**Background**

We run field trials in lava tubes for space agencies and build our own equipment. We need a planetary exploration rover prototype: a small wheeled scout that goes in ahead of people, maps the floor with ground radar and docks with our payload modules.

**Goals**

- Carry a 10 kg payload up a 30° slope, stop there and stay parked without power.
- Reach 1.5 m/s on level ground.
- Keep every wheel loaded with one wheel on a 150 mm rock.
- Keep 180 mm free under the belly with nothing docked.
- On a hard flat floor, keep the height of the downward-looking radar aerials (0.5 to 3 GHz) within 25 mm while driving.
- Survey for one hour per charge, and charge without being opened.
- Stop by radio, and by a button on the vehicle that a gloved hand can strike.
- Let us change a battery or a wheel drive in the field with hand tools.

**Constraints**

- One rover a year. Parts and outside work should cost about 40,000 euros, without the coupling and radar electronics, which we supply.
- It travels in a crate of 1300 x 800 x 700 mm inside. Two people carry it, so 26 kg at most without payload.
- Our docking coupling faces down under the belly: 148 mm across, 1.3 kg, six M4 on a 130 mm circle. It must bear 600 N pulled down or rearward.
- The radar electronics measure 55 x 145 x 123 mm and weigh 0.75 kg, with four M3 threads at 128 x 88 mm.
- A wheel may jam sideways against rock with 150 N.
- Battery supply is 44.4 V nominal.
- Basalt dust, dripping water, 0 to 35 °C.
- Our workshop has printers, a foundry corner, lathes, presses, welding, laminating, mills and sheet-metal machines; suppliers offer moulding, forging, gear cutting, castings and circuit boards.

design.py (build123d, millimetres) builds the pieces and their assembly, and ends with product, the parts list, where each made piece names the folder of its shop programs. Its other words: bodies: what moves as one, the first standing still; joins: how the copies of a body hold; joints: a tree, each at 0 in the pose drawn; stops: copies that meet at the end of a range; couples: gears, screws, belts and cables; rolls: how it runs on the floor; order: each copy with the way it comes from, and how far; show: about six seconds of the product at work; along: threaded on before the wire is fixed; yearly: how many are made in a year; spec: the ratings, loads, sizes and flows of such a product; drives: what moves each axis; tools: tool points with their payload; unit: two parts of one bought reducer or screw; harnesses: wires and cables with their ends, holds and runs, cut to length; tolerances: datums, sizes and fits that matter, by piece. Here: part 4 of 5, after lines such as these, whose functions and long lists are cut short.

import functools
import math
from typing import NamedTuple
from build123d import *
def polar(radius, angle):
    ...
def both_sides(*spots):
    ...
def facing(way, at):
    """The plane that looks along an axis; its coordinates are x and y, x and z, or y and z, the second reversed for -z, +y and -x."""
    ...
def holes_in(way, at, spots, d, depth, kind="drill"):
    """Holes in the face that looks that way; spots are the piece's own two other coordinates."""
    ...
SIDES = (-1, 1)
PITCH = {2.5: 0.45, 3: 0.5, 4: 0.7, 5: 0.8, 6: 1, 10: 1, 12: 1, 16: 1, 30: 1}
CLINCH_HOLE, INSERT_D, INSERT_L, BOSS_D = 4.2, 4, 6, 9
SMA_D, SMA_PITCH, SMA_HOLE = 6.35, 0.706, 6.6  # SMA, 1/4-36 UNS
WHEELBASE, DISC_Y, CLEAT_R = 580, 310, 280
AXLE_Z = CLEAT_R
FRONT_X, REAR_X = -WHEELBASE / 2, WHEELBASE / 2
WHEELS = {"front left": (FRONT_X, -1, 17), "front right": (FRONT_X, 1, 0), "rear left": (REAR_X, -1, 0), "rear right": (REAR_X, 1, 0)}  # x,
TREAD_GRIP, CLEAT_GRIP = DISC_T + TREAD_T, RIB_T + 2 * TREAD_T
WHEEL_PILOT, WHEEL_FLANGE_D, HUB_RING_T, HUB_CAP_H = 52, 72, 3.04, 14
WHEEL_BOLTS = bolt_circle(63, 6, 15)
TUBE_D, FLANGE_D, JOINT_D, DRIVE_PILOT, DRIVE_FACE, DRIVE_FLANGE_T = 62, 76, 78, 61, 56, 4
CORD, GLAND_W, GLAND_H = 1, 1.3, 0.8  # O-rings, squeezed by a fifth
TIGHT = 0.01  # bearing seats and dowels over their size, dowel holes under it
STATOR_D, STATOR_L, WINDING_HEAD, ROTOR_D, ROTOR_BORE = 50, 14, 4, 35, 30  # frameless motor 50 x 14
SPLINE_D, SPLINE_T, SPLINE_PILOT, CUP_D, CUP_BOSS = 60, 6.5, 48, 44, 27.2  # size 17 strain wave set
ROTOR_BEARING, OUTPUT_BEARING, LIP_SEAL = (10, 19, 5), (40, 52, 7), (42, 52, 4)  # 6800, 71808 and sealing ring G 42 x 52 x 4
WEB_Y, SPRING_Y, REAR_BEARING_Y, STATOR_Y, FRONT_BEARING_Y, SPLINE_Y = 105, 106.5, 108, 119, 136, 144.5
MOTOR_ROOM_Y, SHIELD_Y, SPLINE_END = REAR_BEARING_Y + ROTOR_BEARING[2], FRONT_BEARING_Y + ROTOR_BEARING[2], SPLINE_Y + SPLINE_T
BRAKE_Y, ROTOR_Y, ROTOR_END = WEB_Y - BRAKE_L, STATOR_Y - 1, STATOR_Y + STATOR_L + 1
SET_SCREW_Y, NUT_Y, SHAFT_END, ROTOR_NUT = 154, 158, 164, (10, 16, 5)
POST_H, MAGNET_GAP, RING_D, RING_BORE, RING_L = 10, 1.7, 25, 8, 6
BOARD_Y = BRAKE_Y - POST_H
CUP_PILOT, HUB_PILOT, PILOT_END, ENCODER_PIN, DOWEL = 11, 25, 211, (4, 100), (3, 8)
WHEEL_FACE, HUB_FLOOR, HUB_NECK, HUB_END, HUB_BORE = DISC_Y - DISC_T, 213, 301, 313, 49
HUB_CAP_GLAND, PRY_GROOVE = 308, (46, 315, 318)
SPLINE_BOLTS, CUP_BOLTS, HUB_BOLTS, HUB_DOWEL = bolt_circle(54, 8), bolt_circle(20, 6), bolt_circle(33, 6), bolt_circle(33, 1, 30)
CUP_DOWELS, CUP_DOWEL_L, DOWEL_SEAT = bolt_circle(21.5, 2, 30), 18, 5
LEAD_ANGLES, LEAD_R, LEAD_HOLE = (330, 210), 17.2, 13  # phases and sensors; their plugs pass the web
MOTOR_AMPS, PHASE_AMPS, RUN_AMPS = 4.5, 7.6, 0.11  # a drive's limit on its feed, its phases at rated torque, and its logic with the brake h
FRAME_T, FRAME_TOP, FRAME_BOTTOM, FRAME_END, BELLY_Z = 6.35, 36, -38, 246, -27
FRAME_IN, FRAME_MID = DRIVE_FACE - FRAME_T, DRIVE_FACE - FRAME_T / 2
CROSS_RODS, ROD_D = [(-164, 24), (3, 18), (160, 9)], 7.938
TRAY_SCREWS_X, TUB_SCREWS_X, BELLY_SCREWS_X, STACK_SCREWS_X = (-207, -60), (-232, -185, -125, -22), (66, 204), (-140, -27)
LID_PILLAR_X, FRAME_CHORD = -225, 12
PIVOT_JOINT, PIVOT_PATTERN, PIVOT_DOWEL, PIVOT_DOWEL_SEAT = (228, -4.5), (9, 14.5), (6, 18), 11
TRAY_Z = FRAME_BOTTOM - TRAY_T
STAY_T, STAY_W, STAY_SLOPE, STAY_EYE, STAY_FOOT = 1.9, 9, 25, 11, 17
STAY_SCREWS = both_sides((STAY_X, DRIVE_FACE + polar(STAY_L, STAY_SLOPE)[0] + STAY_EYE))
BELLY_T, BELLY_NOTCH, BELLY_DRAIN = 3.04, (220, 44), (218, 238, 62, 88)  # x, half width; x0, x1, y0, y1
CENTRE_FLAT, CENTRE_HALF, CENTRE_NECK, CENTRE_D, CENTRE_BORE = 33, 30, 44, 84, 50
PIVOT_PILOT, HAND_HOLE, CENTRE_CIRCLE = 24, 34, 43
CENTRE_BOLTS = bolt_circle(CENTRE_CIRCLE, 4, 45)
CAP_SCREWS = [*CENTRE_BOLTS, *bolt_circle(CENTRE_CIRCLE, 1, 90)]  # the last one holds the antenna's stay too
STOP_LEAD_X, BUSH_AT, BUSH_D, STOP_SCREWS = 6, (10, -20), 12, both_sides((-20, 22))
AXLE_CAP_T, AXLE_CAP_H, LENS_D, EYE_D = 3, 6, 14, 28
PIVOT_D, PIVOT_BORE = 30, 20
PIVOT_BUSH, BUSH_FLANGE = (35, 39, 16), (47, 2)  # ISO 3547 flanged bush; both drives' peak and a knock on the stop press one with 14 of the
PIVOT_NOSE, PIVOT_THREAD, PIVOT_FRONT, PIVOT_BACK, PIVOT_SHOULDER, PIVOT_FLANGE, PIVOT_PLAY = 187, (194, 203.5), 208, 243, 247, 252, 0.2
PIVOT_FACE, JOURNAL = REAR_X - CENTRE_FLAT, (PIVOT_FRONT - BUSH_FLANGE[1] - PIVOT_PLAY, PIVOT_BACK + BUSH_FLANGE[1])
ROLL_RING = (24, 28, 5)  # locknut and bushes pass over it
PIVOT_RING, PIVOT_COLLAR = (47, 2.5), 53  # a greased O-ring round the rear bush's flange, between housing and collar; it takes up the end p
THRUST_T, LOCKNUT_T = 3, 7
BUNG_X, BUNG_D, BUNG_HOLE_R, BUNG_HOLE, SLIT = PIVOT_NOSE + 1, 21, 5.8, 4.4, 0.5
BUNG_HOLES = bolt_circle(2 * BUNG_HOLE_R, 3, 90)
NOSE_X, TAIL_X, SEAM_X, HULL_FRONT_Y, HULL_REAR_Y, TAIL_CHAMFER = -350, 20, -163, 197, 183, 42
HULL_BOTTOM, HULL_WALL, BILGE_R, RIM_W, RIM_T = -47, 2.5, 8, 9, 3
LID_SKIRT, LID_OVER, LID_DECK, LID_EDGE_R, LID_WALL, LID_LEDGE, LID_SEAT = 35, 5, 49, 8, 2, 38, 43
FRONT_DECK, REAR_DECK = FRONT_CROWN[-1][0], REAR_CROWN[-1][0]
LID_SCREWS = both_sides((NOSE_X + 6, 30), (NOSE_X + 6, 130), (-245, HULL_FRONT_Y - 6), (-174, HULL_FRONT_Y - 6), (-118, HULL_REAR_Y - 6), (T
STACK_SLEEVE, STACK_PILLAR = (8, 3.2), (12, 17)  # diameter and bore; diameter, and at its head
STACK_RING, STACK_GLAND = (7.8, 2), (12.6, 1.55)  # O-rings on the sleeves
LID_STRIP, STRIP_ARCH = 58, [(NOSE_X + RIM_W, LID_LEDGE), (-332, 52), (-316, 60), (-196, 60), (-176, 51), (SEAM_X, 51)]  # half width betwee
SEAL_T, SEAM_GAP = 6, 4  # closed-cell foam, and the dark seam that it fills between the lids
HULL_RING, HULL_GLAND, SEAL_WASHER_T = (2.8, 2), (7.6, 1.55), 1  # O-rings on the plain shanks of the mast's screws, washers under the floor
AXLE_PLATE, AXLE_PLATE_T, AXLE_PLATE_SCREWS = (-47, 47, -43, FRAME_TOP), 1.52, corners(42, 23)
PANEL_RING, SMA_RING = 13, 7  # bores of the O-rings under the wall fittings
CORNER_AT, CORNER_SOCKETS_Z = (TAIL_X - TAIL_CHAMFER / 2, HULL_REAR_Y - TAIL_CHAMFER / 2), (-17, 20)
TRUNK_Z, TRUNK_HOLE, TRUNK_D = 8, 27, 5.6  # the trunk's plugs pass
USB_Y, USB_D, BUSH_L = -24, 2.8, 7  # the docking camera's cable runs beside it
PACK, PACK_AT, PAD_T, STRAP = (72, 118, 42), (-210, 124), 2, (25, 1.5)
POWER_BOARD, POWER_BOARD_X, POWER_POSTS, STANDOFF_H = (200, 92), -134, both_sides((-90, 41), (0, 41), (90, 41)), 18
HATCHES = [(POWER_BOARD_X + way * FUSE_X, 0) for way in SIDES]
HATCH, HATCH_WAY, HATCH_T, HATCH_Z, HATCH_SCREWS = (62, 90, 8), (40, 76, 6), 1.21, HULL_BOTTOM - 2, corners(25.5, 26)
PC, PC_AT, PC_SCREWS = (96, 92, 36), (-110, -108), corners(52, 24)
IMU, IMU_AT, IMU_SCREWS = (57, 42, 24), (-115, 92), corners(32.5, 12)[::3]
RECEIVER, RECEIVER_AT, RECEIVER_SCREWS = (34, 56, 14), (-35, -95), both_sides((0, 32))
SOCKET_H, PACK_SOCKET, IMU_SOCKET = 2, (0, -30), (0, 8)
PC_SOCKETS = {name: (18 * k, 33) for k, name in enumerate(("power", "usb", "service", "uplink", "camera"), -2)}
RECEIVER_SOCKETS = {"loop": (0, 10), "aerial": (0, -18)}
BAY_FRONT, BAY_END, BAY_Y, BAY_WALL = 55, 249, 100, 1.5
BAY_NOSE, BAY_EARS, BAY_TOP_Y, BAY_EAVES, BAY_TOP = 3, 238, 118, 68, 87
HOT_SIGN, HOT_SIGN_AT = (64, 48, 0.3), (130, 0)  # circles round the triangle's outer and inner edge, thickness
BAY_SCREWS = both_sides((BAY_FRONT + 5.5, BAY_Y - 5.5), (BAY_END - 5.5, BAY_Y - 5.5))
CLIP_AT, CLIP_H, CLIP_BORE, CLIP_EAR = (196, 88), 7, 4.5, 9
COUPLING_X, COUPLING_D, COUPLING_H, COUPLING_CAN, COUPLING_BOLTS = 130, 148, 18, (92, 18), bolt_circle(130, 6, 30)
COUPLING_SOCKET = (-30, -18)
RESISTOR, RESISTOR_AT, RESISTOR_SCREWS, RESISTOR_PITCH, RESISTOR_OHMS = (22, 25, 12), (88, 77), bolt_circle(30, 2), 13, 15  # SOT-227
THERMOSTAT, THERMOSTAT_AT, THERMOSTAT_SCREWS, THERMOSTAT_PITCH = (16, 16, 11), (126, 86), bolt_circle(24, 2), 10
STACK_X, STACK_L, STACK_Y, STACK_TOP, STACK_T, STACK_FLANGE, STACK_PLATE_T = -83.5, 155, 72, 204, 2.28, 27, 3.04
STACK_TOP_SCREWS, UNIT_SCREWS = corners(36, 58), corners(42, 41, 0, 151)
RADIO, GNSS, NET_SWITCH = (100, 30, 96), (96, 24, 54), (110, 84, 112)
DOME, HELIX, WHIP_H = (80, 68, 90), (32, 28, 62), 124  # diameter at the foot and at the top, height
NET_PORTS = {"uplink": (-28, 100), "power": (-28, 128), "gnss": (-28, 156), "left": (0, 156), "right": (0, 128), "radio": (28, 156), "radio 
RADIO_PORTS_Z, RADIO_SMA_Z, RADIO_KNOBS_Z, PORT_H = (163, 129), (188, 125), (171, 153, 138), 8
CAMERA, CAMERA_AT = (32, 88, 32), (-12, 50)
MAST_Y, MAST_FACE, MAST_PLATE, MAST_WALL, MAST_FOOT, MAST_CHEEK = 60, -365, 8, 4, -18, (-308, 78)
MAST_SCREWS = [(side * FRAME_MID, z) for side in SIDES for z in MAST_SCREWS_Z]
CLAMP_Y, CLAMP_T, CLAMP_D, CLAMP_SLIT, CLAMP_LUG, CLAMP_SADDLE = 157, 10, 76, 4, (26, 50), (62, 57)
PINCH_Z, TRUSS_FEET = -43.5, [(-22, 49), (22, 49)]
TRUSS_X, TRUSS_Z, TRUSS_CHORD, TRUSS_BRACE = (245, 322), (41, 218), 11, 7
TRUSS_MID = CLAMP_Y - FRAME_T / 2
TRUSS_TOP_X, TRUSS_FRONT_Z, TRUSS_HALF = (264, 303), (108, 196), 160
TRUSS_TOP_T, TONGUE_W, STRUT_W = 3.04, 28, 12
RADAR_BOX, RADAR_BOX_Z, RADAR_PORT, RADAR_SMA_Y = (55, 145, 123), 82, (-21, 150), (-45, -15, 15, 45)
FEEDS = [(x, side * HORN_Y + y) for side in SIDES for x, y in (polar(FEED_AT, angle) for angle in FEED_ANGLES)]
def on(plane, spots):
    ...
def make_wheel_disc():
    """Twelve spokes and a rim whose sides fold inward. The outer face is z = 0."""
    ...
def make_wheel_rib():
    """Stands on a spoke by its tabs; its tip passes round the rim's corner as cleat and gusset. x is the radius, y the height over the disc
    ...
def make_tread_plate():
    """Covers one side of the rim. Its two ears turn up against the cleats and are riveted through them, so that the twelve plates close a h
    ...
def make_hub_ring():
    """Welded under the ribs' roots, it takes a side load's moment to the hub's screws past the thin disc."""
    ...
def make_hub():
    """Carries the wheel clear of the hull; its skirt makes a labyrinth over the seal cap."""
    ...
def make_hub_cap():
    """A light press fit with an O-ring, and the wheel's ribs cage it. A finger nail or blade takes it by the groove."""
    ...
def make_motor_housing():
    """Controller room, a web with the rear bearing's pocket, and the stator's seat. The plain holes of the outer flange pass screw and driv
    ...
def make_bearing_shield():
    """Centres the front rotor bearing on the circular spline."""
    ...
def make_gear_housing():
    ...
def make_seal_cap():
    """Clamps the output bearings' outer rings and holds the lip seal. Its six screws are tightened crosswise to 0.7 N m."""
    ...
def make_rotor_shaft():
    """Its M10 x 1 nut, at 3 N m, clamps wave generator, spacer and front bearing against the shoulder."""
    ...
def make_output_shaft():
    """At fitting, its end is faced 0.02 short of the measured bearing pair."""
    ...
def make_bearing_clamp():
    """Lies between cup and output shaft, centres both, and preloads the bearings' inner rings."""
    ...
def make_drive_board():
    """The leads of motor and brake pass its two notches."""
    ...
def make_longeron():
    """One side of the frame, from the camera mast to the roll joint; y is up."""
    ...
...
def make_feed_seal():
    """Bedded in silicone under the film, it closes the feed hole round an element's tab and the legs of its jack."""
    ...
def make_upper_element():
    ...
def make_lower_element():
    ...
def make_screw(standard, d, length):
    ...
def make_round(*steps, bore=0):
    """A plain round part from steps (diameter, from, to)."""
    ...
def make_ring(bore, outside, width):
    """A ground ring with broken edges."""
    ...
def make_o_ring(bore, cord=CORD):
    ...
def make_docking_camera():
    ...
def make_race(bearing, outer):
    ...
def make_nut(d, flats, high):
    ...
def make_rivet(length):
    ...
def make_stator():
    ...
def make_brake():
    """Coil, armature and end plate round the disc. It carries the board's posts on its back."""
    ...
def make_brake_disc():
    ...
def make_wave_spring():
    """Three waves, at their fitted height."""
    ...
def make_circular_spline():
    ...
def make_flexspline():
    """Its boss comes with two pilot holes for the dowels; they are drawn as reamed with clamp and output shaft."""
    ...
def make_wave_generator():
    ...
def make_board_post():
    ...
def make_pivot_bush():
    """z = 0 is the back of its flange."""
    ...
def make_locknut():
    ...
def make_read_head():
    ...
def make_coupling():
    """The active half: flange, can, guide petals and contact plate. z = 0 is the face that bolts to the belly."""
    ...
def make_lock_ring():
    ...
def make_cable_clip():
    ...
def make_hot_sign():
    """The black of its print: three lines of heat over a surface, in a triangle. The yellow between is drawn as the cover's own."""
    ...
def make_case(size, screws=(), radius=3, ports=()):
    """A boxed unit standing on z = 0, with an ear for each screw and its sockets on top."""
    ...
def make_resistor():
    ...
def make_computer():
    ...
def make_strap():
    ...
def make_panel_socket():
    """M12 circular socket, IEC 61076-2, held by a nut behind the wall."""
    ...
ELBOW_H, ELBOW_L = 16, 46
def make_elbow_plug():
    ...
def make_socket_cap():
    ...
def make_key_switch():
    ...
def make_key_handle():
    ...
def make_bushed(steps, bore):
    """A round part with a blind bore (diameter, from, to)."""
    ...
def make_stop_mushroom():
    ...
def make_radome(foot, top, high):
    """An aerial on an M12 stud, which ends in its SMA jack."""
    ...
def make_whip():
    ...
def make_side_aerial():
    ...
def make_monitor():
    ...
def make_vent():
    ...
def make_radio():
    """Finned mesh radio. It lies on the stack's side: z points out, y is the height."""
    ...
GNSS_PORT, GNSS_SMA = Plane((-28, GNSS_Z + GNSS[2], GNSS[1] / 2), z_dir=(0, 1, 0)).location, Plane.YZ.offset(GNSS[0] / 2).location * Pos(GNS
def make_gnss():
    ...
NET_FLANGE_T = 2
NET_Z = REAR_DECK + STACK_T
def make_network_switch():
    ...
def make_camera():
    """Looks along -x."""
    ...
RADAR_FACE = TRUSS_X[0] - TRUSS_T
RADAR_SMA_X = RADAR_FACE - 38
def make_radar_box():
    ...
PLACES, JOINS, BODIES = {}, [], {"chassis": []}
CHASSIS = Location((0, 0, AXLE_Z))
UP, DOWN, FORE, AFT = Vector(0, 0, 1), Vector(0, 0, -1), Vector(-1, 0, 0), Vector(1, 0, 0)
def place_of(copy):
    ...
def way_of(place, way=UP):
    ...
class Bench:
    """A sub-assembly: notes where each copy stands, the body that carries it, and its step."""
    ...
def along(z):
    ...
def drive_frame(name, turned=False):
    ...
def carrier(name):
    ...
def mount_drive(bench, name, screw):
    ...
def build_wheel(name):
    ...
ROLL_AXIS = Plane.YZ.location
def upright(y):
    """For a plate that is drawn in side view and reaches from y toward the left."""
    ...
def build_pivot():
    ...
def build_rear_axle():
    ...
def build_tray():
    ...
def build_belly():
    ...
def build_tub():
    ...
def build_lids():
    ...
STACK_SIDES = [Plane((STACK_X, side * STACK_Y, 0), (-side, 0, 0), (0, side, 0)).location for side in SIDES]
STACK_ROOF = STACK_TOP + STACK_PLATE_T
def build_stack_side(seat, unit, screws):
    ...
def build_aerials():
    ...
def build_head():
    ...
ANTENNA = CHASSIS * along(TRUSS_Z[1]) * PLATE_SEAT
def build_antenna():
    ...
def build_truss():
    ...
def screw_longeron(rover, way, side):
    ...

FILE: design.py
def build_rover():
    rover = Bench("rover")
    outward = [("-y", -1), ("+y", 1)]
    # Frame and axles
    rover.put("Longeron", upright(-FRAME_IN))
    rover.fit(build_pivot(), (0, 1, 0), 40)
    rover.put("Cross rod", *[Pos(x, 0, z) * upright(0) for x, z in CROSS_RODS], way=(0, 1, 0))
    screw_longeron(rover, *outward[0])
    rover.put("Front axle tube", Pos(FRONT_X, 0, 0) * upright(0), way=(0, 1, 0))
    mount_drive(rover, "front left", "Cap screw M3x16")
    rover.put("Longeron", upright(DRIVE_FACE), way=(0, 1, 0))
    screw_longeron(rover, *outward[1])
    mount_drive(rover, "front right", "Cap screw M3x16")
    rover.fit(build_rear_axle(), AFT, 80)
    rover.put("Thrust ring", ROLL_AXIS * along(JOURNAL[0] - THRUST_T), path=[[-20, 0, 0], [0, 0, 70]], body="rear axle")
    rover.put("Locknut", ROLL_AXIS * along(JOURNAL[0] - THRUST_T - LOCKNUT_T), path=[[-18, 0, 0], [0, 0, 70]], body="rear axle")
    rover.put("Roll magnet ring", ROLL_AXIS * along(PIVOT_THREAD[0] - ROLL_RING[2]), path=[[-10, 0, 0], [0, 0, 70]], body="rear axle", join=("Pivot shaft-1", "glue"))
    # Tray, belly and tub
    rover.fit(build_tray(), DOWN, 70)
    rover.screw("Button screw M3x8", "-z", TRAY_Z, on_longerons(TRAY_SCREWS_X))
    rover.screw("Button screw M3x6", "+z", FRAME_BOTTOM + STAY_T, STAY_SCREWS)
    rover.fit(build_belly(), DOWN, 40)
    rover.screw("Cap screw M3x10", "-z", BELLY_Z - BELLY_T, on_longerons(BELLY_SCREWS_X))
    rover.fit(build_tub(), DOWN, 190)
    rover.put("Sealing washer", *on(Plane.XY.offset(HULL_BOTTOM - SEAL_WASHER_T), on_longerons(TUB_SCREWS_X)), way=DOWN)
    rover.screw("Button screw M3x16", "-z", HULL_BOTTOM - SEAL_WASHER_T, on_longerons(TUB_SCREWS_X))
    for name, spot in zip(("front", "rear"), HATCHES):
        hatch = Bench(name + " hatch", CHASSIS * Pos(*spot, HATCH_Z))
        hatch.put("Hatch gasket", way=UP, join=(hatch.put("Fuse hatch", along(-HATCH_T)), "glue"))
        rover.fit(hatch, DOWN, 30)
        rover.screw("Button screw M3x6", "-z", HATCH_Z - HATCH_T, at_spots(spot, HATCH_SCREWS))
    rover.drive_in("Axle seal", [seat.location for seat in AXLE_SEAL_SEATS], 30)
    rover.drive_in("Axle plate", [seat.location for seat in AXLE_PLATE_SEATS], 30)
    rover.drive_in("Button screw M3x8", [place for seat in AXLE_PLATE_SEATS for place in on(seat.offset(AXLE_PLATE_T), AXLE_PLATE_SCREWS)])
    for fitting, z in zip(("Elbow plug", "Socket cap"), CORNER_SOCKETS_Z):
        rover.drive_in(fitting, [corner_seat(side, z) * along(PORT_H) for side in SIDES])
    # Slit seals, closed round the harnesses once these are laid
    rover.drive_in("Grommet", on(Plane.YZ.offset(TAIL_X), [(0, TRUNK_Z)]), join=("Rear tub-1", "snap"))
    rover.put("Pivot bung", ROLL_AXIS * along(BUNG_X), path=[[-12, 0, 0], [0, 0, 70]], body="rear axle", join=("Pivot shaft-1", "press"))
    rover.put("Cable bush", Pos(REAR_X + BUSH_AT[0], BUSH_AT[1], CENTRE_FLAT), way=UP, body="rear axle", join=("Axle centre-1", "press"))
    rover.drive_in("Cable bush", [USB_SEAT], 12, join=("Rear tub-1", "press"))
    rover.put("Cable bush", Pos(REAR_X + STOP_LEAD_X, 0, CENTRE_FLAT), way=UP, body="rear axle", join=("Axle centre-1", "press"))  # for the stop button's lead
    # Covers, stack and cameras
    eye = Bench("docking camera", CHASSIS * Plane.YZ.offset(REAR_X + CENTRE_FLAT).location, "rear axle")
    eye.put("Docking camera", way=DOWN, join=(eye.put("Axle cap"), "glue"))
    rover.put("Axle cap O-ring", ROLL_AXIS * along(REAR_X + CENTRE_FLAT - GLAND_H / 2), way=AFT, body="rear axle")
    rover.fit(eye, AFT, 40)
    rover.screw("Button screw M3x8", "+x", REAR_X + CENTRE_FLAT + AXLE_CAP_T, CENTRE_BOLTS, "rear axle")
    rover.put("Lid gasket", along(FRAME_TOP), way=UP, travel=100)
    rear_lid, front_lid, right_lid = build_lids()
    pack_screws = [(x, y) for x, y in LID_SCREWS if x < SEAM_X and abs(y) > LID_STRIP]
    rover.fit(rear_lid, UP)
    rover.fit(front_lid, UP)
    rover.screw("Cap screw M3x12", "+z", LID_SEAT, [spot for spot in LID_SCREWS if spot not in pack_screws])  # the rear lid's get their last turn once the stack's sleeves have centred it
    rover.drive_in("Sealing washer", on(Plane.XY.offset(FRONT_DECK), on_longerons([LID_PILLAR_X])))
    rover.screw("Cap screw M3x40", "+z", FRONT_DECK + SEAL_WASHER_T, on_longerons([LID_PILLAR_X]))
    cover = Bench("bay cover")
    shell = cover.put("Bay cover")
    cover.drive_in("Insert", on(facing("-z", BELLY_Z), BAY_SCREWS), join=(shell, "press"))
    for seal, x in (("Bay seal", BAY_FRONT + BAY_WALL), ("Bulkhead seal", PIVOT_FRONT)):
        cover.put(seal, Plane.YZ.offset(x).location, path=[[10, 0, 0], [0, 0, -90]], join=(shell, "glue"))
    cover.put("Cable seal", *[Pos(CLIP_AT[0], 0, BELLY_Z) * upright(side * (BAY_Y - BAY_WALL - SEAL_T / 2) + SEAL_T / 2) for side in SIDES], way=DOWN, join=(shell, "glue"))
    cover.put("Hot sign", Pos(*HOT_SIGN_AT, BAY_TOP), way=UP, join=(shell, "glue"))
    rover.fit(cover, UP, 120)
    rover.screw("Button screw M3x8", "-z", BELLY_Z - BELLY_T, BAY_SCREWS)
    rover.drive_in("Stack sleeve", on(Plane.XY.offset(FRAME_TOP), on_longerons(STACK_SCREWS_X)), 30)
    rover.drive_in("Stack O-ring", on(Plane.XY.offset(REAR_DECK - STACK_GLAND[1] / 2), on_longerons(STACK_SCREWS_X)))
    rover.fit(build_stack_side(STACK_SIDES[0], "Satellite receiver", UNIT_SCREWS[::2]), UP)
    rover.fit(build_stack_side(STACK_SIDES[1], "Radio", UNIT_SCREWS), UP)
    rover.put("Network switch", Pos(STACK_X, 0, NET_Z), path=[[0, 0, 20], [-160, 0, 0]])
    rover.screw("Cap screw M3x35", "+z", NET_Z + NET_FLANGE_T, on_longerons(STACK_SCREWS_X))
    rover.fit(build_aerials(), UP, 30)
    rover.screw("Button screw M3x8", "+z", STACK_ROOF, at_spots((STACK_X, 0), STACK_TOP_SCREWS))
    rover.fit(build_head(), FORE)
    rover.screw("Cap screw M3x35", "-x", MAST_FACE, MAST_SCREWS)
    left_way, right_way = ([[0, 0, 10], [0, 40 * side, 0], [0, 0, 60]] for side in SIDES)
    rover.put("Left pack lid", path=left_way)
    rover.fit(right_lid, path=right_way)
    rover.screw("Cap screw M3x12", "+z", LID_SEAT, pack_screws)
    # Radar
    rover.body = "rear axle"
    for k, side in enumerate(SIDES):
        middle = side * (CLAMP_Y + CLAMP_T / 2)
        rover.put("Axle clamp", Pos(REAR_X, 0, 0) * upright(middle + CLAMP_T / 2), way=(0, side, 0), travel=70, join=(f"Gear housing-{3 + k}", "clamp"))
        rover.screw("Cap screw M4x25", "+x", REAR_X + CLAMP_LUG[0] / 2, [(middle, PINCH_Z)])
    rover.fit(build_truss(), UP)
    for way, side in outward:
        rover.screw("Cap screw M4x16", way, side * (CLAMP_Y + CLAMP_T), at_spots((REAR_X, 0), TRUSS_FEET))
    rover.fit(build_antenna(), UP, 200)
    rover.screw("Button screw M3x8", "+z", TRUSS_Z[1] + TRUSS_TOP_T, both_sides(*[(x, TRUSS_MID) for x in TRUSS_TOP_X]))
    rover.screw("Cap screw M3x16", "+x", BRACE_X + TRUSS_BRACE, CAP_SCREWS[-1:])  # the stay sets the truss's pitch; the clamps get their last turn after it
    # Wheels
    for name in WHEELS:
        rover.frame, rover.body = drive_frame(name, True), name + " wheel"
        hub = rover.put("Hub", way=UP)
        rover.drive_in("Cap screw M4x12", on(Plane.XY.offset(HUB_FLOOR), HUB_BOLTS), 120)
        plug = Bench(name + " hub cap", rover.frame, rover.body)
        plug.put("Hub cap", join=(hub, "press"))
        plug.put("Hub cap O-ring", along(HUB_CAP_GLAND + GLAND_W / 2), way=DOWN)
        rover.fit(plug, UP, 40)
        rover.fit(build_wheel(name), UP, 70)
        rover.screw("Button screw M4x12", "+z", DISC_Y + HUB_RING_T, WHEEL_BOLTS)
    return rover.before + rover.steps


ORDER = build_rover()

# ---- Wiring ----
# Rails: 44.4 V, 20 A from two 6S packs in series, through a 30 A fuse and the power board's main switch, which the key turns on; the tether may feed the converters.
#   A 49.2 V 3 A charger (4.1 V a cell) feeds the packs ahead of that switch, and holds it off.
#   Drives 44.4 V, 4 x 4.5 A on 7.5 A fuses, behind a relay. From 50.1 V a chopper burns the braking power outside the hull: about 90 W down 30 degrees, 50 K on the belly plate in 5.5 minutes.
#   24 V, 3 A: radar and coupling (2 A fuse); switch, radio, GNSS and cameras (2 A fuse); stop loop (1.5 A fuse). 12 V, 3 A: computer, stop receiver. 5 V: roll encoder.
# The stop loop (key, the belly plate's thermostat, button and the operator's 868 MHz receiver in series) gives RUN, 24 V.
#   That holds the relay, and is the only supply of gate drivers and brakes: either way cuts the drives, and the computer reads both back.
# Each motor, its Hall sensors and thermistor, and its brake plug into its own drive board, which carries both encoders; "feed" brings it power, RUN and the RS-485 drive bus.
# "Trunk" reaches coupling, roll encoder and braking resistor, and "Axle" goes on from it to radar (all on a second RS-485 bus) and stop button. These and the rear drives' leads part at plugs in the bay. The stop button's own plug, in the open under the antenna, is coated with neutral-cure silicone.
# The docking camera has an unbroken screened USB cable, whose plug passes the pivot's bore. The inertial unit is on USB too, the stack's units on Ethernet with passive PoE.
# Leads that lie over a longeron's edge are sleeved; supply and bus pairs are twisted under their sleeves.
# Every M12 and M8 supply has plus on pin 1 and 0 V on pin 3, as IEC 61076-2 has it.

HARNESSES = []
DRIVE_SOCKET_PINS = (3, 4, 1, 2, 5)  # GND, RUN, plus and the bus, in the order of the boards' plugs


def listed(vector):
    return [round(v, 3) + 0.0 for v in vector]


def via(*points, frame=CHASSIS):
    return [listed((frame * Pos(point)).position) for point in points]


def end(copy, by, at, out=UP, row=None, leave=None, **words):
    """A socket or terminal, in its piece's own coordinates."""
    place = place_of(copy)
    ways = {key: listed(way_of(place, Vector(way))) for key, way in (("out", out), ("row", row), ("exit", leave)) if way is not None}
    return {"on": copy, "by": by, "at": via(at, frame=place)[0], **ways, **words}


def jack(ref, board="Power board-1", **words):
    return {"board": board, "ref": ref, **words}


def cups(copy, depth, **words):
    """Solder cups at the back of a panel part."""
    return end(copy, "solder", (0, 0, -depth), DOWN, AFT, **{"pitch": 2.4, **words})


def computer(port, by, **words):
    return end("Computer-1", by, (*PC_SOCKETS[port], PC[2] + SOCKET_H), row=AFT, **words)


def rod_tie(rod, y, angle, bundle):
    (x, z), (u, v) = CROSS_RODS[rod - 1], polar((ROD_D + bundle) / 2 + 0.2, angle)
    return {"tie": f"Cross rod-{rod}", "at": via((x + u, y, z + v))[0], "along": [0, 1, 0]}


def frame_tie(side, x, bundle):
    return {"tie": f"Longeron-{1 + (side > 0)}", "at": via((x, side * (FRAME_IN - bundle / 2 - 0.2), FRAME_TOP - 6))[0], "along": [1, 0, 0]}


def stay_tie(x, z):
    """On the upper edge of the antenna's stay."""
    return {"tie": "Antenna stay-1", "at": via((x, 0, z))[0], "along": [0.659, 0, 0.752], "after": "@antenna"}


def grip(copy, z, way=UP):
    return {"by": copy, "at": via((0, 0, z), frame=place_of(copy))[0], "along": listed(way_of(place_of(copy), Vector(way)))}


def loom(name, after, a, b, run, wires, cover=None, **holds):
    """Wires from a to b: (net, pin at a, pin at b, size and colour, amps)."""
    run = ["a", *run, "b"]
    HARNESSES.append({"name": name, "after": after, "ends": {"a": a, "b": b}, "holds": holds, "runs": [{"via": run, "cover": cover} if cover else run],
                      "wires": [[net, f"a.{first}", f"b.{second}", *rest] for net, first, second, *rest in wires]})


def cable(name, after, a, b, run, kind, d, amps=0.1, **holds):
    HARNESSES.append({"name": name, "after": after, "ends": {"a": a, "b": b}, "holds": holds, "runs": [["a", *run, "b"]], "cables": [{"kind": kind, "d": d, "from": "a", "to": "b", "amps": amps}]})


def through_bung(hole):
    return [(x, *BUNG_HOLES[hole]) for x in (BUNG_X - 4, BUNG_X + SEAL_T + 4, PIVOT_FACE)]


def inline(by, at, out, mates, **words):
    """One half of a plug pair that hangs in the bay."""
    return {"by": by, "at": via(at)[0], "out": listed(out), "row": [0, 1, 0], "mates": mates, **words}


def straight(*wires):
    return [(net, pin, pin, *rest) for pin, (net, *rest) in enumerate(wires, 1)]


def wire_drive(k, name):
    side, frame, board, stator, title = WHEELS[name][1], drive_frame(name), f"Drive board-{k}", f"Motor stator-{k}", name.capitalize()
    phases, sensors = LEAD_ANGLES
    lead = lambda angle, pitch: end(stator, "lead", (*polar(20.5, angle), -WINDING_HEAD), DOWN, polar(1, angle + 90), pitch=pitch)
    past_brake = lambda angle: [(*polar(r, angle), y) for r, y in ((21.6, WEB_Y), (25.5, BOARD_Y))]
    loom(f"{title} phases", stator, lead(phases, 1.6), jack("J2", board, after=board), [90, *via(*past_brake(phases), (18, -14, 60), (9, -18, 52), frame=frame)],
         straight(*[(net, f"AWG20 PTFE {colour}", PHASE_AMPS) for net, colour in zip("UVW", ("red", "black", "yellow"))]))
    loom(f"{title} Halls", stator, lead(sensors, 0.9), jack("J3", board, after=board), [80, *via(*past_brake(sensors), (-21, -7, 60), frame=frame)],
         straight(*[(net, f"AWG28 PTFE {colour}", 0.02) for net, colour in zip(("+3V3", "GND", "HALL1", "HALL2", "HALL3", "HEAT"), ("red", "black", "green", "blue", "white", "grey"))]))
    loom(f"{title} brake lead", board, end(f"Brake-{k}", "lead", (*polar(17, sensors + 30), BRAKE_Y), DOWN, AFT, pitch=1.1), jack("J4", board),
         [75, *via((*polar(26, sensors + 5), BOARD_Y), (-15, -8, 62), (-13, 3, 59), frame=frame)], straight(("RUN", "AWG26 PTFE red", 0.06), ("BRAKE", "AWG26 PTFE black", 0.06)))
    feed = lambda plus, thin=26, a=range(1, 6), b=range(1, 6): [(net, first, second, f"AWG{size} PTFE {colour}", amps) for first, second, (net, size, colour, amps) in zip(a, b, (
        ("GND", 18, "black", MOTOR_AMPS), ("RUN", thin, "yellow", RUN_AMPS), (plus, 18, "red", MOTOR_AMPS), ("DRIVE_A", thin, "white", 0.05), ("DRIVE_B", thin, "blue", 0.05)))]
    source = jack(f"J{k + 1}", keyed="numbered sleeves")
    if carrier(name) == "chassis":  # its slack lets the drive be drawn out to under the pack lid, and unplugged there
        loom(f"{title} feed", "@tray", source, jack("J1", board, after=board),
             [185, *via((-218, side * 10, 26), (-232, side * 10, 40), (-244, side * 9, 22), (-256, side * 8, 4), (-276, side * 28, 0), (-272, side * 50, side * -3))], feed(f"VM{k}>VM"), "twisted")
        return
    socket, plug, clip = (f"{piece}-{k - 2}" for piece in ("Drive socket", "Elbow plug", "Cable clip"))
    parting = lambda out, mates: inline("Micro-Fit 2x3", (154, side * 72, -10), out, f"{title} {mates}", keyed="numbered sleeves")
    loom(f"{title} feed", "@tub", source, cups(socket, 12, pitch=2, after=socket),
         [55, *via((-54, side * 38, 20)), "tie", 140, *via((-20, side * 52, 17), (-14, side * 85, 8), (-19, side * 125, -10))], feed(f"VM{k}", b=DRIVE_SOCKET_PINS), "sleeve", tie=frame_tie(side, -38, 4))
    loom(f"{title} drive cable", plug, end(plug, "M12 power 5", (ELBOW_L, 0, ELBOW_H), AFT, on=socket, drawn=plug), parting(AFT, "axle lead.a"),
         [188, *via((80, side * 126, -17), (150, side * 126, -19), (184, side * 120, -20)), "clip", 45], feed(f"VM{k}", 22, DRIVE_SOCKET_PINS), "sleeve", clip=grip(clip, CLIP_H, (0, 1, 0)))
    loom(f"{title} axle lead", "@tub", parting(FORE, "drive cable.b"), jack("J1", board, after=board),
         [80, *via((128, side * 60, -2)), "tie", 220, *via((164, side * 10, -1), *through_bung(1 + (side > 0)), (286, side * 14, -8), (306, side * 42, -side * 3))], feed(f"VM{k}>VM"), "sleeve",
         tie=rod_tie(3, side * 30, 225, 4))


def wire_trunk():
    """Wires are (net, from, to, size and colour, amps); those for the rear axle pass the plug pair pin by pin."""
    pair = lambda unit, first, second, pins: [[net, f"board.{a}", f"{unit}.{b}", f"AWG26 PTFE {colour}", 0.05] for net, a, b, colour in zip(("AUX_A", "AUX_B"), (first, second), pins, ("white", "blue"))]
    power = lambda net, unit, first, pins, size, amps: [[net, f"board.{first}", f"{unit}.{pins[0]}", f"{size} PTFE red", amps], ["GND", f"board.{first + 8}", f"{unit}.{pins[1]}", f"{size} PTFE black", amps]]
    parting = lambda out, mates: inline("Micro-Fit 2x4", (132, -36, 26), out, mates)
    stud = lambda side: end("Braking resistor-1", "ring M4", (side * RESISTOR_PITCH / 2, 0, RESISTOR[2]), (0, -1, 0), UP)
    to_axle = [*power("PAYLOAD", "radar", 1, (1, 3), "AWG24", 0.5), *pair("radar", 2, 10, (2, 4)),
               ["STOP_COOL", "thermostat.2", "button.1", "AWG24 PTFE yellow", 0.5], ["STOP_LINK", "board.16", "button.2", "AWG24 PTFE orange", 0.5]]
    HARNESSES.append({
        "name": "Trunk", "after": "@tub",
        "ends": {"board": jack("J6"), "chopper": jack("J12"), "plug": parting(FORE, "Axle.plug"),
                 "coupling": end("Coupling-1", "Micro-Fit 2x3", (*COUPLING_SOCKET, COUPLING_CAN[1] + SOCKET_H), row=AFT, keyed="numbered sleeves"),
                 "encoder": end("Roll read head-1", "JST GH 4", (-5.5, 0, 6), FORE, (0, 1, 0)),
                 "fore": stud(-1), "aft": stud(1), "thermostat": end("Thermostat-1", "spade 4.8", (0, 0, THERMOSTAT[2]), row=AFT, pitch=THERMOSTAT_PITCH)},
        "holds": {"hull": {**grip("Grommet-1", -HULL_WALL / 2), "after": "Grommet-1"}, "fork": {"at": via((68, 0, TRUNK_Z))[0], "along": [1, 0, 0]},
                  "bay": frame_tie(-1, 92, 4.8), "heat": frame_tie(1, 92, 2.9), "rod": rod_tie(3, 16, 90, 2.4)},
        "runs": [{"via": ["board", 78, *via((-32, 0, 14)), "hull", 50, "fork", 68, *via((78, -24, 20)), "bay"], "cover": "braid"},
                 {"via": ["chopper", 115, *via((-62, 22, 22), (-24, 8, 14)), "hull"], "cover": "twisted"},
                 ["bay", 70, *via((112, -28, 22), (104, -18, 16)), "coupling"],
                 ["bay", 36, "plug"],
                 ["bay", 125, *via((118, -16, 26), (146, 28, 18)), "rod", 75, *via((150, 6, 4), (168, 3, -12)), "encoder"],
                 ["fork", 68, *via((78, 24, 20)), "heat", 85, *via((108, 44, 18), (92, 50, -4)), "fore"],
                 ["heat", 80, *via((111, 44, 18), (100, 50, -4)), "aft"],
                 ["heat", 75, *via((112, 46, 18), (120, 72, 14)), "thermostat"]],
        "wires": [*power("PAYLOAD", "coupling", 3, (1, 4), "AWG24", 0.5), *pair("coupling", 4, 12, (2, 5)), *power("TETHER", "coupling", 5, (3, 6), "AWG22", 2),
                  *power("+5V", "encoder", 6, (1, 4), "AWG26", 0.05), *pair("encoder", 7, 15, (2, 3)),
                  ["DUMP_PLUS", "chopper.1", "fore.1", "AWG20 PTFE red", 3.3], ["DUMP", "chopper.2", "aft.1", "AWG20 PTFE black", 3.3], ["STOP_OUT", "board.8", "thermostat.1", "AWG24 PTFE yellow", 0.5],
                  *[[net, first, f"plug.{pin}", *rest] for pin, (net, first, _, *rest) in enumerate(to_axle, 1)]]})
    HARNESSES.append({
        "name": "Axle", "after": "@tub",
        "ends": {"plug": parting(AFT, "Trunk.plug"),
                 "button": end("Stop button-1", "JST PH 2", (0, 0, -18), DOWN, AFT, after="@antenna"),
                 "radar": end("Radar box-1", "M8 4", (RADAR_FACE + PORT_H, *RADAR_PORT), AFT, after="@truss", fitted_in_place=True)},  # a plug with screw terminals
        "holds": {"pivot": rod_tie(3, -18, 90, 3.6), "bush": {**grip("Cable bush-1", -2), "after": "Cable bush-1"}, "axle": {"at": via((268, *BUNG_HOLES[0]))[0], "along": [1, 0, 0]},
                  "sill": {**grip("Cable bush-3", -2), "after": "Cable bush-3"}, "low": stay_tie(359.2, 97.2), "high": stay_tie(444.8, 195.1)},
        "runs": [{"via": ["plug", 34, "pivot", 125, *via((170, -2, 11), *through_bung(0)), "axle"], "cover": "braid"},
                 {"via": ["axle", 48, *via((290, 0, 12)), "sill", 98, *via((303, 0, 48), (328, 0, 68)), "low", 132, "high", 100, *via((459, 8, 213), (482, 8, 218), (503, 5, 212)), "button"], "cover": "sleeve"},
                 {"via": ["axle", 60, *via((290, -16, 6)), "bush", 135, *via((303, BUSH_AT[1], 125)), "radar"], "cover": "sleeve"}],
        "wires": [[net, f"plug.{pin}", *rest] for pin, (net, _, *rest) in enumerate(to_axle, 1)]})
    cable("Docking camera", "@tub", computer("camera", "JST GH 5"), end("Docking camera-1", "JST GH 5", (0, -4, -3), DOWN, AFT),
          [150, *via((-71, -68, 36), (-62, -50, 43), (-46, -34, 26), (-20, USB_Y - 2, TRUNK_Z)), "hull", 345, *via((BAY_FRONT + 10, USB_Y, TRUNK_Z), (100, -30, 4), (135, -12, 1), (160, 0, -1), (BUNG_X, 0, 0), (PIVOT_FACE, 0, 0), (282, 22, -10), (298, 20, -12))],
          "screened USB 2.0 cable", USB_D, 0.2, hull={**grip("Cable bush-2", -2), "after": "Cable bush-2"})


def wire_hull():
    pack = lambda k: end(f"Battery pack-{k}", "XT60", (*PACK_SOCKET, PACK[2] + SOCKET_H), row=AFT, keyed="by their reach")
    receiver = lambda port, by: end("Stop receiver-1", by, (*RECEIVER_SOCKETS[port], RECEIVER[2] + SOCKET_H), row=AFT)
    HARNESSES.append({
        "name": "Battery", "after": "@tub",
        "ends": {"board": jack("J1"), "left": pack(1), "right": pack(2)},
        "holds": {"fork": rod_tie(1, 22, 150, 9)},
        "runs": [["left", 140, *via((-204, -60, 44), (-184, -15, 34)), "fork"], ["board", 80, *via((-204, 12, 28), (-186, 2, 26)), "fork"], {"via": ["fork", 110, *via((-182, 42, 42), (-198, 60, 48)), "right"], "cover": "sleeve"}],
        "wires": [[net, first, second, f"AWG12 silicone {colour}", 4 * MOTOR_AMPS + 2] for net, first, second, colour in
                  (("GND", "left.1", "board.1", "black"), ("MIDDLE", "left.2", "right.1", "yellow"), ("BATTERY", "right.2", "board.2", "red"))]})
    loom("Key switch", "@tub", jack("J13"), cups("Key switch-1", 20, after="Key switch-1"), [50, *via((-104, 44, 18)), "tie", 160, *via((-134, 53, 18), (-118, 90, 8), (-90, 130, -6))],
         straight(*[(net, f"AWG26 PTFE {colour}", amps) for net, colour, amps in (("KEY", "white", 0.01), ("GND", "black", 0.01), ("STOP_IN", "red", 0.5), ("STOP_OUT", "yellow", 0.5))]), "sleeve", tie=frame_tie(1, -120, 2.7))
    bus = [(net, pin, pin, f"AWG26 PTFE {colour}", 0.05) for net, pin, colour in
           (("DRIVE_A", 2, "white"), ("DRIVE_B", 6, "blue"), ("AUX_A", 3, "grey"), ("AUX_B", 7, "green"), ("RUN_SENSE", 4, "yellow"), ("LIVE_SENSE", 8, "orange"))]
    supply = lambda net, size, amps, minus=(2, 2): [(net, 1, 1, f"{size} PTFE red", amps), ("GND", *minus, f"{size} PTFE black", amps)]
    loom("Computer", "@tray", jack("J7"), computer("power", "Micro-Fit 2x4"), [78, *via((-126, -46, 16), (-139, -62, 20))], supply("+12V", "AWG20", 1.7, (5, 5)) + bus, "sleeve")
    loom("Stop receiver", "@tray", jack("J8"), receiver("loop", "JST XH 4"), [80, *via((-64, -50, 4), (-46, -70, 0))],
         straight(*[(net, f"AWG24 PTFE {colour}", amps) for net, colour, amps in (("+12V", "red", 0.05), ("GND", "black", 0.05), ("STOP_LINK", "orange", 0.5), ("RUN", "yellow", 0.5))]))
    loom("Charge lead", "@tub", jack("J10"), cups("Charge socket-1", 12, after="Charge socket-1"), [60, *via((-86, 42, 20)), "tie", 140, *via((-56, 53, 41), (-46, 85, 32), (-34, 125, 20))],
         supply("CHARGE", "AWG20", 3, (2, 3)), "sleeve", tie=frame_tie(1, -70, 3.3))
    loom("Deck supply", "@tub", jack("J9"), cups("Stack socket-1", 12, after="Stack socket-1"), [105, *via((-146, -50, 8), (-154, -66, 20), (-156, -88, 24))], supply("STACK", "AWG22", 1, (2, 3)), "sleeve")
    loom("Battery monitor", "@tub", jack("J11"), end("Battery monitor-1", "JST PH 2", (0, 0, -21), DOWN, AFT), [140, *via((-196, -20, 6), (-190, 36, 16)), "tie", 220, *via((-250, 48, 42), (-290, 85, 40), (-332, 125, 24), (-332, 156, 22))],
         supply("MONITOR", "AWG26", 0.01), "sleeve", tie=frame_tie(1, -212, 2.3))
    cable("Inertial unit", "@tray", computer("usb", "USB-C"), end("Inertial unit-1", "USB-C", (*IMU_SOCKET, IMU[2] + SOCKET_H), row=AFT),
          [105, *via((-124, -52, 42), (-146, -24, 34)), "tie", 140, *via((-144, 26, 34), (-122, 52, 41), (-112, 84, 34))], "USB cable", 3.2, tie=rod_tie(1, 0, 30, 3.2))
    cable("Deck Ethernet", "@tub", computer("uplink", "RJ45", fitted_in_place=True), end("Ethernet socket-2", "mould", (0, 0, -12), DOWN, after="Ethernet socket-2"), [165, *via((-80, -95, 42), (-95, -130, 26), (-130, -122, 14))], "Cat6", 3.6)
    cable("Service Ethernet", "@tub", computer("service", "RJ45", fitted_in_place=True), end("Ethernet socket-1", "mould", (0, 0, -12), DOWN, after="Ethernet socket-1"), [150, *via((-92, -98, 47), (-50, -120, 30))], "Cat6", 3.6)
    cable("Stop aerial", "@tub", receiver("aerial", "SMA"), end("Side aerial-1", "mould", (0, 0, -9), DOWN, after="Side aerial-1"), [95, *via((-46, -122, 8), (-62, -152, 2))], "coax", 1.8)


def wire_stack():
    port = lambda name: end("Network switch-1", "M8 4", (-NET_SWITCH[0] / 2 - PORT_H, NET_PORTS[name][0], NET_PORTS[name][1] - NET_Z), FORE, keyed="numbered sleeves")
    deck = lambda socket: end(socket, "M12 4", (0, 0, PORT_H), keyed="A and D coding")
    radio = lambda k: end("Radio-1", "M12 4", (RADIO[0] / 2 + PORT_H, RADIO_PORTS_Z[k], 12), AFT, keyed="A and D coding")
    radio_sma = lambda k: end("Radio-1", "SMA", (-RADIO[0] / 2 - PORT_H, RADIO_SMA_Z[k], 12), FORE)
    last = "@camera head"
    cable("Stack supply", last, deck("Stack socket-1"), port("power"), [140, *via((-160, -84, 132), (-200, -62, 134), (-200, -34, 129))], "sensor cable", 4.5, 1)
    cable("Stack uplink", last, deck("Ethernet socket-2"), port("uplink"), [200, *via((-168, -110, 138), (-215, -84, 120), (-214, -38, 102))], "black Cat6", 4.5)
    cable("GNSS", last, end("Satellite receiver-1", "M8 4", (GNSS_PORT * along(PORT_H)).position, (0, 1, 0), leave=FORE), port("gnss"), [215, *via((-170, -86, 192), (-225, -68, 184), (-222, -32, 162))], "black Cat6", 4.5)
    cable("Radio", last, radio(0), port("radio"), [140, *via((-222, 76, 164), (-222, 36, 158))], "black Cat6", 4.5)
    cable("Radio supply", last, radio(1), port("radio power"), [125, *via((-214, 76, 128), (-214, 36, 127))], "sensor cable", 4.5, 0.5)
    spare = [(-262 + 30 * math.sin(math.radians(turn)), -24 - turn / 36, 168 + 26 * math.cos(math.radians(turn))) for turn in range(0, 721, 60)]  # the left lead's spare length hangs in a coil
    for k, (name, length, points) in enumerate((("left", 530, [*spare, (-226, -22, 180), (-205, -3, 160)]), ("right", 170, [(-280, 20, 184), (-240, 8, 138)])), 1):
        cable(f"{name.capitalize()} camera", last, end(f"Depth camera-{k}", "M8 4", (CAMERA[0] / 2 + PORT_H, 0, 0), AFT), port(name), [length, *via(*points)], "black Cat6", 4.5, 0.2)
    cable("Dome aerial", "@aerials", end("Dome aerial-1", "SMA", (0, 0, -11), DOWN, leave=(1, 0.4, 0), after="Dome aerial-1"), radio_sma(0), [280, *via((-40, 28, 184), (30, 36, 176), (52, 66, 170), (10, 84, 184))], "beige coax", 2.5)
    cable("Whip aerial", "@aerials", end("Whip aerial-1", "SMA", (0, 0, -9), DOWN), radio_sma(1), [305, *via((24, -66, 150), (80, -10, 160), (66, 60, 160), (0, 84, 130))], "beige coax", 2.5)
    cable("Helix aerial", "@aerials", end("Helix aerial-1", "SMA", (0, 0, -11), DOWN, leave=AFT, after="Helix aerial-1"), end("Satellite receiver-1", "SMA", (GNSS_SMA * along(PORT_H)).position, AFT),
          [210, *via((10, -6, 176), (44, -44, 138), (22, -82, 134))], "beige coax", 2.5)


def wire_radar():
    feeds = [("Upper element-1", 285, 322), ("Lower element-1", 385, 335), ("Upper element-2", 255, 305), ("Lower element-2", 335, 325)]  # each lead's length, and the crown of its arch
    for (element, length, crown), y, feed in zip(feeds, RADAR_SMA_Y, FEEDS):
        x1, y1, _ = (ANTENNA * Pos(feed)).position
        arch = [(RADAR_SMA_X + (x1 - RADAR_SMA_X) * share, y + (y1 - y) * share, crown - drop) for share, drop in ((0.15, 30), (0.5, 0), (0.78, 22))]
        cable(f"{element.replace('-', ' ')} lead", "@antenna", end("Radar box-1", "SMA", (RADAR_SMA_X, y, RADAR_BOX_Z + RADAR_BOX[2] + PORT_H), keyed="tape flags"), jack("J1", element), [length, *via(*arch)], "copper coax", 2.5)


for number, wheel in enumerate(WHEELS, 1):
    wire_drive(number, wheel)
wire_trunk()
wire_hull()
wire_stack()
wire_radar()


def copies(name, piece):
    return [place * piece for place in PLACES[name]]


if __name__ == "__main__":
    assembly = Compound(children=[
        *copies("Wheel disc", make_wheel_disc()),  # Wheel disc
        *copies("Wheel rib", make_wheel_rib()),  # Wheel rib
        *copies("Tread plate", make_tread_plate()),  # Tread plate
        *copies("Hub ring", make_hub_ring()),  # Hub ring
        *copies("Hub", make_hub()),  # Hub
        *copies("Hub cap", make_hub_cap()),  # Hub cap
        *copies("Motor housing", make_motor_housing()),  # Motor housing
        *copies("Bearing shield", make_bearing_shield()),  # Bearing shield
        *copies("Gear housing", make_gear_housing()),  # Gear housing
        *copies("Seal cap", make_seal_cap()),  # Seal cap
        *copies("Rotor shaft", make_rotor_shaft()),  # Rotor shaft
        *copies("Output shaft", make_output_shaft()),  # Output shaft
        *copies("Bearing clamp", make_bearing_clamp()),  # Bearing clamp
        *copies("Drive board", make_drive_board()),  # Drive board
        *copies("Longeron", make_longeron()),  # Longeron
        *copies("Cross rod", make_cross_rod()),  # Cross rod
        *copies("Front axle tube", make_front_tube()),  # Front axle tube
        *copies("Tray", make_tray()),  # Tray
        *copies("Tray stay", make_tray_stay()),  # Tray stay
        *copies("Battery pad", make_battery_pad()),  # Battery pad
        *copies("Power board", make_power_board()),  # Power board
        *copies("Belly plate", make_belly_plate()),  # Belly plate
        *copies("Axle centre", make_axle_centre()),  # Axle centre
        *copies("Axle cap", make_axle_cap()),  # Axle cap
        *copies("Pivot shaft", make_pivot_shaft()),  # Pivot shaft
        *copies("Pivot housing", make_pivot_housing()),  # Pivot housing
        *copies("Pivot spacer", make_pivot_spacer()),  # Pivot spacer
        *copies("Stop arm", make_stop_arm()),  # Stop arm
        *copies("Stop pad", make_stop_pad()),  # Stop pad
        *copies("Pivot bung", make_pivot_bung()),  # Pivot bung
        *copies("Front tub", make_front_tub()),  # Front tub
        *copies("Rear tub", make_rear_tub()),  # Rear tub
        *copies("Front lid", make_front_lid()),  # Front lid
        *copies("Left pack lid", make_left_pack_lid()),  # Left pack lid
        *copies("Right pack lid", make_right_pack_lid()),  # Right pack lid

        *copies("Rear lid", make_rear_lid()),  # Rear lid
        *copies("Lid gasket", make_lid_gasket()),  # Lid gasket
        *copies("Seam seal", make_seam_seal()),  # Seam seal
        *copies("Strip seal", make_strip_seal()),  # Strip seal
        *copies("Axle seal", make_axle_seal()),  # Axle seal
        *copies("Frame seal", make_frame_seal()),  # Frame seal
        *copies("Axle plate", make_axle_plate()),  # Axle plate
        *copies("Fuse hatch", make_fuse_hatch()),  # Fuse hatch
        *copies("Hatch gasket", make_hatch_gasket()),  # Hatch gasket
        *copies("Bay cover", make_bay_cover()),  # Bay cover
        *copies("Bay seal", make_bay_seal()),  # Bay seal
        *copies("Bulkhead seal", make_bulkhead_seal()),  # Bulkhead seal
        *copies("Cable seal", make_cable_seal()),  # Cable seal
        *copies("Stack side", make_stack_side()),  # Stack side
        *copies("Stack top", make_stack_top()),  # Stack top
        *copies("Camera hood", make_camera_hood()),  # Camera hood
        *copies("Camera mast", make_camera_mast()),  # Camera mast
        *copies("Axle clamp", make_axle_clamp()),  # Axle clamp
        *copies("Truss side", make_truss_side()),  # Truss side
        *copies("Truss front", make_truss_front()),  # Truss front
        *copies("Truss top", make_truss_top()),  # Truss top
        *copies("Antenna stay", make_antenna_stay()),  # Antenna stay
        *copies("Antenna plate", make_antenna_plate()),  # Antenna plate
        *copies("Horn cover", make_horn_cover()),  # Horn cover
        *copies("Horn floor", make_horn_floor()),  # Horn floor
        *copies("Horn crown", make_horn_crown()),  # Horn crown
        *copies("Horn frame", make_horn_frame()),  # Horn frame
        *copies("Feed seal", make_feed_seal()),  # Feed seal
        *copies("Upper element", make_upper_element()),  # Upper element
        *copies("Lower element", make_lower_element()),  # Lower element
        *copies("Motor stator", make_stator()),  # Motor stator
        *copies("Motor rotor", make_ring(ROTOR_BORE, ROTOR_D, ROTOR_END - ROTOR_Y)),  # Motor rotor
        *copies("Brake", make_brake()),  # Brake
        *copies("Brake disc", make_brake_disc()),  # Brake disc
        *copies("Circular spline", make_circular_spline()),  # Circular spline
        *copies("Flexspline", make_flexspline()),  # Flexspline
        *copies("Wave generator", make_wave_generator()),  # Wave generator
        *copies("Generator spacer", make_round((12.8, 0, SPLINE_Y - SHIELD_Y), bore=ROTOR_BEARING[0] + 0.05)),  # Generator spacer
        *copies("Rotor nut", make_nut(*ROTOR_NUT)),  # Rotor nut
        *copies("Rotor bearing inner ring", make_race(ROTOR_BEARING, False)),  # Rotor bearing inner ring
        *copies("Rotor bearing outer ring", make_race(ROTOR_BEARING, True)),  # Rotor bearing outer ring
        *copies("Output bearing inner ring", make_race(OUTPUT_BEARING, False)),  # Output bearing inner ring
        *copies("Output bearing outer ring", make_race(OUTPUT_BEARING, True)),  # Output bearing outer ring
        *copies("Pivot bush", make_pivot_bush()),  # Pivot bush
        *copies("Wave spring", make_wave_spring()),  # Wave spring
        *copies("Housing O-ring", make_o_ring(SPLINE_D)),  # Housing O-ring
        *copies("Axle O-ring", make_o_ring(DRIVE_PILOT)),  # Axle O-ring
        *copies("Seal cap O-ring", make_o_ring(OUTPUT_BEARING[1] - GLAND_H - CORD)),  # Seal cap O-ring
        *copies("Hub cap O-ring", make_o_ring(HUB_BORE - GLAND_H - CORD)),  # Hub cap O-ring
        *copies("Pivot O-ring", make_o_ring(PIVOT_PILOT)),  # Pivot O-ring
        *copies("Roll O-ring", make_o_ring(*PIVOT_RING)),  # Roll O-ring
        *copies("Panel O-ring", make_o_ring(PANEL_RING)),  # Panel O-ring
        *copies("Aerial O-ring", make_o_ring(SMA_RING)),  # Aerial O-ring
        *copies("Axle cap O-ring", make_o_ring(HAND_HOLE)),  # Axle cap O-ring
        *copies("Hull O-ring", make_o_ring(*HULL_RING)),  # Hull O-ring
        *copies("Stack O-ring", make_o_ring(*STACK_RING)),  # Stack O-ring
        *copies("Stack sleeve", make_round((STACK_SLEEVE[0], 0, REAR_DECK - FRAME_TOP), bore=STACK_SLEEVE[1])),  # Stack sleeve
        *copies("Sealing washer", make_round((7.5, 0, SEAL_WASHER_T), (5, -0.15, SEAL_WASHER_T + 0.15), bore=3.05)),  # Sealing washer
        *copies("Lip seal", make_ring(*LIP_SEAL)),  # Lip seal
        *copies("Rotor magnet ring", make_round((RING_D, 0, 2.5), (12, 2.5, RING_L), bore=RING_BORE)),  # Rotor magnet ring
        *copies("Wheel magnet", make_round((ENCODER_PIN[0], 0, 2))),  # Wheel magnet
        *copies("Encoder pin", make_round((ENCODER_PIN[0] - 0.03, 0, ENCODER_PIN[1]))),  # Encoder pin
        *copies("Cup dowel", make_round((DOWEL[0] + TIGHT, 0, CUP_DOWEL_L))),  # Cup dowel
        *copies("Hub dowel", make_round((DOWEL[0] + TIGHT, 0, DOWEL[1]))),  # Hub dowel
        *copies("Pivot dowel", make_round((PIVOT_DOWEL[0] + TIGHT, 0, PIVOT_DOWEL[1]))),  # Pivot dowel
        *copies("Set screw", make_round((3, -4, 0))),  # Set screw
        *copies("Board post", make_board_post()),  # Board post
        *copies("Thrust ring", make_ring(PIVOT_D + 0.1, BUSH_FLANGE[0], THRUST_T)),  # Thrust ring
        *copies("Locknut", make_locknut()),  # Locknut
        *copies("Roll magnet ring", make_ring(*ROLL_RING)),  # Roll magnet ring
        *copies("Roll read head", make_read_head()),  # Roll read head
        *copies("Coupling", make_coupling()),  # Coupling
        *copies("Coupling lock ring", make_lock_ring()),  # Coupling lock ring
        *copies("Battery pack", make_case(PACK, radius=5, ports=[PACK_SOCKET])),  # Battery pack
        *copies("Battery strap", make_strap()),  # Battery strap
        *copies("Computer", make_computer()),  # Computer
        *copies("Inertial unit", make_case(IMU, IMU_SCREWS, ports=[IMU_SOCKET])),  # Inertial unit
        *copies("Stop receiver", make_case(RECEIVER, RECEIVER_SCREWS, ports=RECEIVER_SOCKETS.values())),  # Stop receiver
        *copies("Braking resistor", make_resistor()),  # Braking resistor
        *copies("Thermostat", make_case(THERMOSTAT, THERMOSTAT_SCREWS, radius=7.5)),  # Thermostat
        *copies("Radio", make_radio()),  # Radio
        *copies("Satellite receiver", make_gnss()),  # Satellite receiver
        *copies("Network switch", make_network_switch()),  # Network switch
        *copies("Depth camera", make_camera()),  # Depth camera
        *copies("Docking camera", make_docking_camera()),  # Docking camera
        *copies("Radar box", make_radar_box()),  # Radar box
        *copies("Dome aerial", make_radome(*DOME)),  # Dome aerial
        *copies("Helix aerial", make_radome(*HELIX)),  # Helix aerial
        *copies("Whip aerial", make_whip()),  # Whip aerial
        *copies("Side aerial", make_side_aerial()),  # Side aerial
        *copies("SMA nut", make_nut(SMA_D, 8, 2)),  # SMA nut
        *copies("Battery monitor", make_monitor()),  # Battery monitor
        *copies("Vent", make_vent()),  # Vent
        *copies("Stop button", make_bushed([(14.5, -18, -10), (16, -10, 0), (22, 0, 5)], (10, -6, 5))),  # Stop button
        *copies("Stop mushroom", make_stop_mushroom()),  # Stop mushroom
        *copies("Stop nut", make_nut(16, 19, 3)),  # Stop nut
        *copies("Key switch", make_key_switch()),  # Key switch
        *copies("Key handle", make_key_handle()),  # Key handle
        *copies("Drive socket", make_panel_socket()),  # Drive socket
        *copies("Ethernet socket", make_panel_socket()),  # Ethernet socket
        *copies("Charge socket", make_panel_socket()),  # Charge socket
        *copies("Stack socket", make_panel_socket()),  # Stack socket
        *copies("Elbow plug", make_elbow_plug()),  # Elbow plug
        *copies("Socket cap", make_socket_cap()),  # Socket cap
        *copies("Panel nut", make_nut(12, 18, 6)),  # Panel nut
        *copies("Grommet", make_round((TRUNK_HOLE + 2, -HULL_WALL - 1.5, -HULL_WALL), (TRUNK_HOLE, -HULL_WALL, 0), (TRUNK_HOLE + 2, 0, 1.5), bore=TRUNK_D)),  # Grommet
        *copies("Cable bush", make_round((BUSH_D + 0.6, -BUSH_L, 0), (BUSH_D + 2, 0, 2), bore=3)),  # Cable bush
        *copies("Cable clip", make_cable_clip()),  # Cable clip
        *copies("Hot sign", make_hot_sign()),  # Hot sign
        *copies("Insert", make_round((INSERT_D, -INSERT_L, 0), bore=3)),  # Insert
        *copies("Clinch nut", make_round((CLINCH_HOLE, -0.9, 0), (6.3, 0, 1.5), bore=3)),  # Clinch nut
        *copies("Clinch standoff", make_round((CLINCH_HOLE, 0, STANDOFF_H), bore=3)),  # Clinch standoff
        *copies("Rivet", make_rivet(TREAD_GRIP)),  # Rivet
        *copies("Cleat rivet", make_rivet(CLEAT_GRIP)),  # Cleat rivet
        *copies("Button screw M3x6", make_screw("ISO7380", 3, 6)),  # Button screw M3x6
        *copies("Button screw M3x8", make_screw("ISO7380", 3, 8)),  # Button screw M3x8
        *copies("Button screw M3x10", make_screw("ISO7380", 3, 10)),  # Button screw M3x10
        *copies("Button screw M3x16", make_screw("ISO7380", 3, 16)),  # Button screw M3x16
        *copies("Button screw M4x12", make_screw("ISO7380", 4, 12)),  # Button screw M4x12
        *copies("Cap screw M2.5x6", make_screw("ISO4762", 2.5, 6)),  # Cap screw M2.5x6
        *copies("Cap screw M2.5x12", make_screw("ISO4762", 2.5, 12)),  # Cap screw M2.5x12
        *copies("Cap screw M3x10", make_screw("ISO4762", 3, 10)),  # Cap screw M3x10
        *copies("Cap screw M3x12", make_screw("ISO4762", 3, 12)),  # Cap screw M3x12
        *copies("Cap screw M3x16", make_screw("ISO4762", 3, 16)),  # Cap screw M3x16
        *copies("Cap screw M3x20", make_screw("ISO4762", 3, 20)),  # Cap screw M3x20
        *copies("Cap screw M3x35", make_screw("ISO4762", 3, 35)),  # Cap screw M3x35
        *copies("Cap screw M3x40", make_screw("ISO4762", 3, 40)),  # Cap screw M3x40
        *copies("Cap screw M4x12", make_screw("ISO4762", 4, 12)),  # Cap screw M4x12
        *copies("Cap screw M4x16", make_screw("ISO4762", 4, 16)),  # Cap screw M4x16
        *copies("Cap screw M4x20", make_screw("ISO4762", 4, 20)),  # Cap screw M4x20
        *copies("Cap screw M4x25", make_screw("ISO4762", 4, 25)),  # Cap screw M4x25
        *copies("Cap screw M5x16", make_screw("ISO4762", 5, 16)),  # Cap screw M5x16
        *copies("Cap screw M6x16", make_screw("ISO4762", 6, 16)),  # Cap screw M6x16
    ])


def made(folder, material, finish):
    return {"folder": folder, "material": material, "finish": finish}


def bought(name, finish, material, grams, **words):
    return {"bought": name, "finish": finish, "material": material, "grams": grams, **words}


def thread(male, d, start, end):
    start, end = (list(z) if isinstance(z, (tuple, Vector)) else [0, 0, z] for z in (start, end))
    return {"male": male, "d": d, "pitch": PITCH.get(d, SMA_PITCH), "from": start, "to": end}


def tapped(way, at, spots, d, depth):
    holes = holes_in(way, at, spots, d, depth)
    return [thread(False, d, place.position, (place * along(-depth)).position) for place in on(holes.plane, holes.spots)]


def panel_socket(coding):
    return bought(f"M12 panel socket, {coding}", "stainless steel", "stainless steel", 16, threads=[thread(True, 12, 0, -12), thread(False, 12, PORT_H, 2)])


def hinge(name, carried_by, at, axis, **words):
    return {"name": name, "type": "hinge", "on": carried_by, "moves": name, "at": [at[0], at[1], AXLE_Z + at[2]], "axis": axis, **words}


def cleats(name):
    return [copy for copy in BODIES[f"{name} wheel"] if copy.startswith("Wheel rib")]


def skid_turn(angle):
    return {f"{name} wheel": side * angle for name, (_, side, _) in WHEELS.items()}


AL, AL_SHEET, AL_HARD = "aluminium 6061-T6", "aluminium 5052-H32", "aluminium 7075-T6"
BRIGHT, BLASTED, BLACK = "aluminium", "blasted aluminium", "black anodised"
CARBON, ORANGE, GOLD, AMBER = "#2b2c2f paint", "#ee7a2c paint", "#d9bb2e paint", "#f2a60d plastic"
MOTOR = "frameless brushless motor 50 x 14 with Hall sensors and thermistor, 48 V 290 W 5500 rpm, 0.5 N m and 1.6 at its peak"
BRAKE = "spring-applied brake 39 x 14, 0.32 N m, 24 V, 1.4 W to hold open and 6 to open"
GEAR = "lightweight strain wave gear set, size 17, 80:1, hollow wave generator"
DOCK = "active docking coupling 148 mm with lock actuator, 24 V 10 W"
STOP = "latching emergency stop switch 16 mm, 1 NC, 30 V 2 A"
KEY = "sealed key switch 12 mm with detent, 2 poles, 60 V 2 A"
LOW_CLEAT = min(cleats("rear left"), key=lambda rib: way_of(place_of(rib), AFT).Z)

product = {
    "name": "Coyote III planetary scout rover with ground radar",
    "yearly": 1,
    "pieces": {
        "Wheel disc": made("wheel_disc", AL_SHEET, BLASTED),
